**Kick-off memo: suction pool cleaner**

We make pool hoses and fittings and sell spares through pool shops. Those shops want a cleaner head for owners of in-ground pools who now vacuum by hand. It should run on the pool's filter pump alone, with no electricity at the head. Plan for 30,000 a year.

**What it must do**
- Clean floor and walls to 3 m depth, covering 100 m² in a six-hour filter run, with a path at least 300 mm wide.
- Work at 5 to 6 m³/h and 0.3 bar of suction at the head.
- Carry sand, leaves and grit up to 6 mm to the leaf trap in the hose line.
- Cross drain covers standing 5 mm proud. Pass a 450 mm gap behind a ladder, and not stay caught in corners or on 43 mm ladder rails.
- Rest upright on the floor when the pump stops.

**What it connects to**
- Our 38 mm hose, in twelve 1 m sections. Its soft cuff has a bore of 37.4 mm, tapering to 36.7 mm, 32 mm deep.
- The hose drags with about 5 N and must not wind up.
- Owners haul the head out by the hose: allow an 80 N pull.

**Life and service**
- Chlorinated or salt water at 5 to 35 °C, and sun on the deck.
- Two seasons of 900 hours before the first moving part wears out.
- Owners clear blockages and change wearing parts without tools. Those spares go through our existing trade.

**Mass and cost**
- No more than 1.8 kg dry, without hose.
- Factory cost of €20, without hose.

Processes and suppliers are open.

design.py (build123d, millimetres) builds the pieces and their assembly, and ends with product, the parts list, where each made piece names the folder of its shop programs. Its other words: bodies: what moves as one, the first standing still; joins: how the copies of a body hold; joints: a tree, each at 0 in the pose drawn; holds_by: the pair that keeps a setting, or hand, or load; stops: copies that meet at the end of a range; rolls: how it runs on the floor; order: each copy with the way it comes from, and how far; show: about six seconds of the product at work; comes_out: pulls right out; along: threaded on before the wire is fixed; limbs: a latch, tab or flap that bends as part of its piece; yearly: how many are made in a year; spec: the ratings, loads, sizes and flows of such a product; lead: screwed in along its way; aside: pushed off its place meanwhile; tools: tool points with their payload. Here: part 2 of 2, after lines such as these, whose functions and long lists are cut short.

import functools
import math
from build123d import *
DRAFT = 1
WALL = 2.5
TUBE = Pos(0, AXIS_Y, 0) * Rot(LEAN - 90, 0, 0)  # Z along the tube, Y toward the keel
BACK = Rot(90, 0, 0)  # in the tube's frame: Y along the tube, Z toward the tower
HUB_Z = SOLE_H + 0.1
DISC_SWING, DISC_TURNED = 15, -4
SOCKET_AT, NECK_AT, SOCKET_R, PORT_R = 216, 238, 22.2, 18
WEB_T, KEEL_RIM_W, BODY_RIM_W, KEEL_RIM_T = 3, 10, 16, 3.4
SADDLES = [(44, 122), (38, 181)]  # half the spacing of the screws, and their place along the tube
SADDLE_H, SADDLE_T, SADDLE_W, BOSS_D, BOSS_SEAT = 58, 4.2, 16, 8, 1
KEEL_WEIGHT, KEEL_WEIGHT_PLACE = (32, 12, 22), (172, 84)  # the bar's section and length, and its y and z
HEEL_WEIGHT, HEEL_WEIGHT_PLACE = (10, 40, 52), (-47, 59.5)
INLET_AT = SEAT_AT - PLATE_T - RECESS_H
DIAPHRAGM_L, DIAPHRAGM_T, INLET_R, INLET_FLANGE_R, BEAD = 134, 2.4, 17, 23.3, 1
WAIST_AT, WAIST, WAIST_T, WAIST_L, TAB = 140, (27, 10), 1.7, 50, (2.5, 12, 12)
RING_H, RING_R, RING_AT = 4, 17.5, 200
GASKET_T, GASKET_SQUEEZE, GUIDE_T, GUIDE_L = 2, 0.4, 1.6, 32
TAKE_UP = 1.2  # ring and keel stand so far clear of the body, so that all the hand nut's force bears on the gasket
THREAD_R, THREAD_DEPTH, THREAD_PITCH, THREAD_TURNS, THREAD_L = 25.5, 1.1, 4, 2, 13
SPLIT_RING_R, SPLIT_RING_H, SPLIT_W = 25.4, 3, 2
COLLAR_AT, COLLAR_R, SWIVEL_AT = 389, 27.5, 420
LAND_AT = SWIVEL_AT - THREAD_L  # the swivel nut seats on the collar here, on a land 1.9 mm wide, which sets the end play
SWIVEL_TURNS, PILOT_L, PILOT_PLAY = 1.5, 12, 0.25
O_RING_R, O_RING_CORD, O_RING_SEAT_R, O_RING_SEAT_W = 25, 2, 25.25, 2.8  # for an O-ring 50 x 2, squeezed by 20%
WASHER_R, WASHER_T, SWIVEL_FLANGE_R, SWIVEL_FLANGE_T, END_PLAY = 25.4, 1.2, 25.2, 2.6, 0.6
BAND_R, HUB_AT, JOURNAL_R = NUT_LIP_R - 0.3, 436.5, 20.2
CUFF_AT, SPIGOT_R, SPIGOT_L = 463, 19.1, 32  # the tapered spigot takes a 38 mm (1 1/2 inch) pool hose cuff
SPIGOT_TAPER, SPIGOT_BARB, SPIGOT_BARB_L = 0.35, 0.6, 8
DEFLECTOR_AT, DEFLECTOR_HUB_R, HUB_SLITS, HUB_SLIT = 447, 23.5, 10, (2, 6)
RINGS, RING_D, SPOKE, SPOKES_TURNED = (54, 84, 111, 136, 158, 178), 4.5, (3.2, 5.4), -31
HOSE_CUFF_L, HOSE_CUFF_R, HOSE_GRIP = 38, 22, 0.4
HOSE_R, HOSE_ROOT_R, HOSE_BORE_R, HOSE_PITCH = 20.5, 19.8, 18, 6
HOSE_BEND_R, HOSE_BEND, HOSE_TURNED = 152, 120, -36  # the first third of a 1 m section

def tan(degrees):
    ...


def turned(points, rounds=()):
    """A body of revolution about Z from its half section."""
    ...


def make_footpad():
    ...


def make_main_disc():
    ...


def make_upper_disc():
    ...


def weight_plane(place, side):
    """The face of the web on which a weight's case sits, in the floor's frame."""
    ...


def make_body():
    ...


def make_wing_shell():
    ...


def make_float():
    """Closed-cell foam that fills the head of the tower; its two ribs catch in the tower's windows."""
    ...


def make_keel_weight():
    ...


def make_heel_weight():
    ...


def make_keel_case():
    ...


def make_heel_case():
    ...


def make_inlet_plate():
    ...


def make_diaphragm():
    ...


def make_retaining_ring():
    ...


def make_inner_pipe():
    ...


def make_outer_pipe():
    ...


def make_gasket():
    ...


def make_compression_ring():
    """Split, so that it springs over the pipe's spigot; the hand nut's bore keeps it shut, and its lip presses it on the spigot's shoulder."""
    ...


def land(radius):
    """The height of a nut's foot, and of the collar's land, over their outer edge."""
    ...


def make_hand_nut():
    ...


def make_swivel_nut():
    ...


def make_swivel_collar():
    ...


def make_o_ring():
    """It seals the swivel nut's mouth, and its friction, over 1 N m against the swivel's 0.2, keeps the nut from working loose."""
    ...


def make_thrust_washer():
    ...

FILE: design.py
def make_hose_adapter():
    """Its pilot runs in the collar, and its flange between the two thrust washers, which it centres."""
    start, pilot = SWIVEL_AT + WASHER_T, SWIVEL_AT - PILOT_L
    end, bore = CUFF_AT + SPIGOT_L, SPIGOT_R - WALL
    crest, tip = end - SPIGOT_BARB_L, SPIGOT_R - SPIGOT_TAPER
    with BuildPart() as adapter:
        add(turned([(BAND_R - 2.2, pilot), (BAND_R - 0.8, pilot), (BAND_R - 0.12, pilot + 1), (BAND_R, start),
                    (SWIVEL_FLANGE_R, start), (SWIVEL_FLANGE_R, start + SWIVEL_FLANGE_T), (BAND_R, start + SWIVEL_FLANGE_T), (BAND_R - 0.12, HUB_AT),
                    (JOURNAL_R, HUB_AT), (JOURNAL_R - 0.25, CUFF_AT - 0.2), (SPIGOT_R, CUFF_AT), (tip, crest - 0.5), (tip + SPIGOT_BARB, crest), (tip - 0.2, end - 1),
                    (SPIGOT_R - 1, end), (bore, end), (bore + 0.7, HUB_AT - 2), (BAND_R - 2.7, HUB_AT - 5)]))
    return adapter.part


def make_deflector():
    """A springy wheel: its rim gives way against a wall, and is no handle."""
    low, high = HUB_AT - DEFLECTOR_AT, CUFF_AT - DEFLECTOR_AT - END_PLAY
    bore = JOURNAL_R + 0.3
    with BuildPart() as wheel:
        with BuildSketch(Plane.XZ):
            with Locations([(radius, 0) for radius in RINGS]):
                Circle(RING_D / 2)
        revolve(axis=Axis.Z)
        with BuildSketch():
            with PolarLocations((bore + 1 + RINGS[-1]) / 2, 4, start_angle=45):
                Rectangle(RINGS[-1] - bore - 1, SPOKE[0])
        extrude(amount=SPOKE[1] / 2, both=True, taper=5 * DRAFT)
        add(turned([(bore + 0.4, low), (DEFLECTOR_HUB_R - 0.2, low), (DEFLECTOR_HUB_R, 0), (DEFLECTOR_HUB_R - 0.6, high), (bore - 0.15, high), (bore + 0.1, low + 0.6)]))
        # Slits in the hub flush sand out of its bearing.
        with BuildSketch(Plane.XY.offset(low)):
            with PolarLocations(DEFLECTOR_HUB_R, HUB_SLITS):
                Rectangle(10, HUB_SLIT[0] + 0.4)
        extrude(amount=HUB_SLIT[1], taper=2 * DRAFT, mode=Mode.SUBTRACT)
    return wheel.part


def make_hose_cuff():
    """The soft female end of the hose, stretched on the adapter's taper."""
    with BuildPart() as cuff:
        add(turned([(SPIGOT_R + 0.2, 0), (HOSE_CUFF_R, 0), (HOSE_CUFF_R - 0.5, HOSE_CUFF_L), (HOSE_BORE_R, HOSE_CUFF_L), (HOSE_BORE_R, SPIGOT_L + 1),
                    (SPIGOT_R - HOSE_GRIP - SPIGOT_TAPER, SPIGOT_L), (SPIGOT_R - HOSE_GRIP, 1.5)], (0, 1, 1)))
    return cuff.part


def make_hose():
    """Corrugated 38 mm pool hose, bending toward +X."""
    ribs = round(math.radians(HOSE_BEND) * HOSE_BEND_R / HOSE_PITCH)
    bend = Axis((HOSE_BEND_R, 0, 0), (0, 1, 0))
    with BuildPart() as hose:
        for step in range(2 * ribs + 1):
            with BuildSketch(Plane(Pos(HOSE_BEND_R, 0) * Rot(0, HOSE_BEND * step / (2 * ribs), 0) * Pos(-HOSE_BEND_R, 0))):
                Circle(HOSE_ROOT_R if step % 2 else HOSE_R)
        loft(ruled=True)
        with BuildSketch():
            Circle(HOSE_BORE_R)
        revolve(axis=bend, revolution_arc=HOSE_BEND + 1, mode=Mode.SUBTRACT)
    return hose.part


def make_tapping_screw():
    with BuildPart() as screw:
        add(turned([(0, -13), (0.35, -13), (1.75, -10.2), (1.75, 0), (3.3, 0), (3.3, 1.7), (2.25, 2.9), (0, 2.9)]))
        with Locations((0, 0, 2.9)):
            Box(3.6, 0.8, 3, mode=Mode.SUBTRACT)
            Box(0.8, 3.6, 3, mode=Mode.SUBTRACT)
    return screw.part


def along(at):
    return TUBE * Pos(0, 0, at)


if __name__ == "__main__":
    keel_case, heel_case, washer, screw = make_keel_case(), make_heel_case(), make_thrust_washer(), make_tapping_screw()
    assembly = Compound(children=[
        TUBE * make_body(),  # Body-1
        TUBE * BACK * make_wing_shell(),  # Wing shell-1
        TUBE * BACK * make_float(),  # Float-1
        *[TUBE * BACK * Pos(side * x, at, SADDLE_H - SADDLE_T + x * tan(0.5)) * Rot(180, 0, 0) * screw for x, at in SADDLES for side in (1, -1)],  # Shell screw
        weight_plane(KEEL_WEIGHT_PLACE, 1).offset(-WEB_T / 2).location * make_keel_weight(),  # Keel weight-1
        weight_plane(HEEL_WEIGHT_PLACE, 1).offset(-WEB_T / 2).location * make_heel_weight(),  # Heel weight-1
        *[weight_plane(KEEL_WEIGHT_PLACE, side).location * keel_case for side in (1, -1)],  # Keel case
        *[weight_plane(HEEL_WEIGHT_PLACE, side).location * heel_case for side in (1, -1)],  # Heel case
        TUBE * make_inlet_plate(),  # Inlet plate-1
        TUBE * make_diaphragm(),  # Diaphragm-1
        along(RING_AT) * make_retaining_ring(),  # Retaining ring-1
        TUBE * make_inner_pipe(),  # Inner pipe-1
        along(SOCKET_AT - GASKET_SQUEEZE / 2) * make_gasket(),  # Gasket-1
        TUBE * make_outer_pipe(),  # Outer pipe-1
        along(NECK_AT + TAKE_UP) * make_compression_ring(),  # Compression ring-1
        along(NECK_AT) * make_hand_nut(),  # Hand nut-1
        TUBE * make_swivel_collar(),  # Swivel collar-1
        along(LAND_AT + land(O_RING_SEAT_R) + O_RING_CORD / 2) * make_o_ring(),  # O-ring-1
        *[along(SWIVEL_AT + z) * washer for z in (0, WASHER_T + SWIVEL_FLANGE_T)],  # Thrust washer
        TUBE * make_hose_adapter(),  # Hose adapter-1
        along(SWIVEL_AT) * make_swivel_nut(),  # Swivel nut-1
        along(DEFLECTOR_AT) * Rot(0, 0, SPOKES_TURNED) * make_deflector(),  # Deflector-1
        along(CUFF_AT) * make_hose_cuff(),  # Hose cuff-1
        along(CUFF_AT + HOSE_CUFF_L) * Rot(0, 0, HOSE_TURNED) * make_hose(),  # Hose-1
        Location() * make_footpad(),  # Footpad-1
        Rot(0, 0, DISC_TURNED) * make_upper_disc(),  # Upper disc-1
        Rot(0, 0, DISC_TURNED) * make_main_disc(),  # Main disc-1
    ])


def point(at):
    return list(along(at).position)


UP_TUBE, TO_KEEL = list(Plane(TUBE).z_dir), list(Plane(TUBE).y_dir)
DOWN_TUBE, TO_TOWER = [-v for v in UP_TUBE], [-v for v in TO_KEEL]
NUT_RAISED = [(THREAD_L + TAKE_UP + SPLIT_RING_H + 1) * v for v in UP_TUBE]
PINCH, BEATS, STRIDE = 5, 12, 17  # five beats a second, of 17 mm each, make 5 m a minute
GREY, RED, DARK = "#bcc5ca plastic", "#c8173c plastic", "#4d6070 plastic"
# All that is wetted stands chlorine and salt; the polypropylene is coloured and stabilised against sunlight.
MADE = {
    "Body": ("ASA", GREY), "Wing shell": ("ASA", GREY), "Float": ("foam", "#22262e plastic"),
    "Keel weight": ("mild steel S235", "zinc steel"), "Heel weight": ("mild steel S235", "zinc steel"),
    "Keel case": ("ASA", "#a3a8ab plastic"), "Heel case": ("ASA", "#8a98b0 plastic"),
    "Inlet plate": ("PP", "#26305c plastic"), "Diaphragm": ("TPU", "#e6dc5a plastic"), "Retaining ring": ("PP", "#26305c plastic"),
    "Inner pipe": ("PP", "white plastic"), "Gasket": ("rubber EPDM", "black rubber"), "Outer pipe": ("ASA", GREY),
    "Compression ring": ("ASA", "white plastic"), "Hand nut": ("PP", GREY), "Swivel collar": ("ASA", RED),
    "Thrust washer": ("HDPE", "white plastic"), "Hose adapter": ("PP", RED), "Swivel nut": ("PP", GREY),
    "Deflector": ("PP", "#b0b5b9 plastic"), "Footpad": ("TPU", RED), "Upper disc": ("TPU", "#c0c4c8 plastic"), "Main disc": ("TPU", DARK),
}
HOSE = "corrugated pool hose 38 mm with cuff"
# There is no motor, cable or board: the pool's pump is the supply, and the diaphragm the only drive.
product = {
    "name": "Suction pool cleaner",
    "yearly": 30000,
    "pieces": {
        **{name: {"folder": name.lower().replace(" ", "_"), "material": material, "finish": finish} for name, (material, finish) in MADE.items()},
        "Shell screw": {"bought": "TAPPING 3.5x13", "material": "stainless steel 316", "finish": "stainless steel"},
        "O-ring": {"bought": "ORING 50x2", "material": "rubber EPDM", "finish": "black rubber"},
        "Hose cuff": {"bought": HOSE, "material": "TPE", "finish": GREY, "grams": 14},
        "Hose": {"bought": HOSE, "material": "LDPE", "finish": "#838a93 plastic", "grams": 55},
    },
    "bodies": {
        "head": [],
        "discs": ["Main disc-1", "Upper disc-1"],
        "hose": ["Hose adapter-1", "Hose cuff-1", "Hose-1"],
        "deflector": ["Deflector-1"],
        "hand nut": ["Hand nut-1"],
        "swivel nut": ["Swivel nut-1"],
    },
    "joins": [
        ["Footpad-1", "Body-1", "snap"], ["Upper disc-1", "Main disc-1", "snap"], ["Float-1", "Wing shell-1", "snap"],
        ["Inlet plate-1", "Body-1", "snap"], ["Diaphragm-1", "Inlet plate-1", "snap"], ["Diaphragm-1", "Inner pipe-1", "press"],
        ["Retaining ring-1", "Diaphragm-1", "snap"], ["Compression ring-1", "Outer pipe-1", "snap"], ["Swivel collar-1", "Outer pipe-1", "glue"],
        ["Hose cuff-1", "Hose adapter-1", "press"],
        # The cases are solvent-welded to the body all round, and the bars are bedded in them, so that they can't rattle.
        *[[f"{end} case-{k}", other, "glue"] for end in ("Keel", "Heel") for k in (1, 2) for other in ("Body-1", f"{end} weight-1")],
    ],
    "joints": [
        {"name": "discs", "type": "hinge", "on": "head", "moves": "discs", "at": [0, 0, HUB_Z], "axis": [0, 0, 1], "range": [-DISC_SWING - DISC_TURNED, DISC_SWING - DISC_TURNED]},
        {"name": "swivel", "type": "hinge", "on": "head", "moves": "hose", "at": point(SWIVEL_AT), "axis": UP_TUBE, "holds_by": "load"},
        {"name": "deflector", "type": "hinge", "on": "hose", "moves": "deflector", "at": point(DEFLECTOR_AT), "axis": UP_TUBE},
        # Both nuts are drawn tightened to 3 N m, and are undone for service. The gasket keeps the hand nut tight, and the O-ring the swivel nut.
        {"name": "hand nut", "type": "screw", "on": "head", "moves": "hand nut", "at": point(NECK_AT), "axis": UP_TUBE, "pitch": THREAD_PITCH,
         "range": [0, 360 * THREAD_TURNS], "comes_out": True},
        {"name": "swivel nut", "type": "screw", "on": "head", "moves": "swivel nut", "at": point(SWIVEL_AT), "axis": UP_TUBE, "pitch": THREAD_PITCH,
         "range": [0, 360 * THREAD_TURNS], "comes_out": True, "holds_by": ["O-ring-1", "Swivel nut-1"]},
    ],
    "stops": [{"joint": "discs", "at": side * DISC_SWING - DISC_TURNED, "between": ["Main disc-1", "Footpad-1"]} for side in (1, -1)],
    # The flow flattens the whole waist of the closed tube until it is nearly shut
    "limbs": [
        {"name": name, "of": "Diaphragm-1", "box": [[-WAIST[1] / 2, min(side, side * INLET_FLANGE_R), WAIST_AT - WAIST_L], [WAIST[1] / 2, max(side, side * INLET_FLANGE_R), WAIST_AT + 4]],
         "at": list((TUBE * Pos(0, side * INLET_R, WAIST_AT - WAIST_L)).position), "axis": [side, 0, 0], "range": [0, PINCH]} for name, side in (("upper lip", -1), ("lower lip", 1))
    ],
    # It has no wheels: it slides on its sole and discs, a step at each beat, and climbs walls the same way
    "rolls": {"along": [0, 1, 0], "wheels": []},
    "tools": [{"on": "Footpad-1", "at": [0, 0, 0], "payload_kg": 0}],
    "order": [
        {"put": ["Outer pipe-1"]},
        {"put": ["Hand nut-1"], "from": DOWN_TUBE, "travel": 40},
        {"put": ["Compression ring-1"], "from": DOWN_TUBE, "travel": 30, "aside": {"Hand nut-1": NUT_RAISED}},
        {"put": ["Swivel collar-1"], "from": UP_TUBE, "travel": 40},
        {"put": ["O-ring-1"], "from": UP_TUBE, "travel": 20},
        {"group": "adapter", "steps": [
            {"put": ["Hose adapter-1"]},
            {"put": ["Thrust washer-1"], "from": DOWN_TUBE, "travel": 20},
            {"put": ["Thrust washer-2"], "from": UP_TUBE, "travel": 90},
        ]},
        {"put": ["@adapter"], "from": UP_TUBE, "travel": 30},
        {"put": ["Swivel nut-1"], "from": UP_TUBE, "travel": 100, "lead": THREAD_PITCH, "at": point(SWIVEL_AT)},
        {"group": "body", "steps": [
            {"put": ["Body-1"]},
            {"put": ["Keel case-2", "Heel case-2"], "from": [-1, 0, 0], "travel": 70},
            {"put": ["Keel weight-1", "Heel weight-1"], "from": [1, 0, 0], "travel": 90},
            {"put": ["Keel case-1", "Heel case-1"], "from": [1, 0, 0], "travel": 70},
            {"put": ["Gasket-1"], "from": UP_TUBE, "travel": 50},
        ]},
        {"put": ["@body"], "from": DOWN_TUBE, "travel": 60, "aside": {"Hand nut-1": NUT_RAISED}},
        {"group": "shell", "steps": [{"put": ["Wing shell-1"]}, {"put": ["Float-1"], "from": TO_KEEL, "travel": 130}]},
        {"put": ["@shell"], "from": TO_TOWER, "travel": 80},
        {"put": [f"Shell screw-{k}" for k in (1, 2, 3, 4)], "from": TO_KEEL, "travel": 30},
        {"put": ["Inlet plate-1"], "from": DOWN_TUBE, "travel": 100},
        {"group": "drive", "steps": [
            {"put": ["Diaphragm-1"]},
            {"put": ["Inner pipe-1"], "from": UP_TUBE, "travel": 30},
            {"put": ["Retaining ring-1"], "from": UP_TUBE, "travel": 210},
        ]},
        {"put": ["@drive"], "from": DOWN_TUBE, "travel": 420},
        # Footpad and discs are soft wearing parts: each is hooked on at the rear and worked round by hand
        {"put": ["Footpad-1"], "from": [0, 0, -1], "travel": 30},
        {"put": ["Upper disc-1"], "from": [0, 0, -1], "travel": 30},
        {"put": ["Main disc-1"], "from": [0, 0, -1], "travel": 40},
        {"put": ["Deflector-1"], "from": UP_TUBE, "travel": 80},
        {"put": ["Hose cuff-1", "Hose-1"], "from": UP_TUBE, "travel": 50},
    ],
    "show": [
        step for beat in range(1, BEATS + 1) for step in (
            {"move": {"upper lip": PINCH, "lower lip": PINCH, "roll": STRIDE * beat}, "seconds": 0.2},
            {"move": {"upper lip": 0, "lower lip": 0, "discs": DISC_SWING * math.sin(2 * math.pi * beat / BEATS) - DISC_TURNED,
                      "swivel": 360 * beat / BEATS, "deflector": -720 * beat / BEATS}, "seconds": 0.3},
        )
    ],
    "spec": {
        "size": [405, None, None],
        "grams": 1500 + 69,
        "flows": [{"of": "water", "bar": 0.3, "in": point(INLET_AT + 3), "out": point(CUFF_AT + SPIGOT_L - 3), "bore": WAIST[1] - 1}],
    },
}
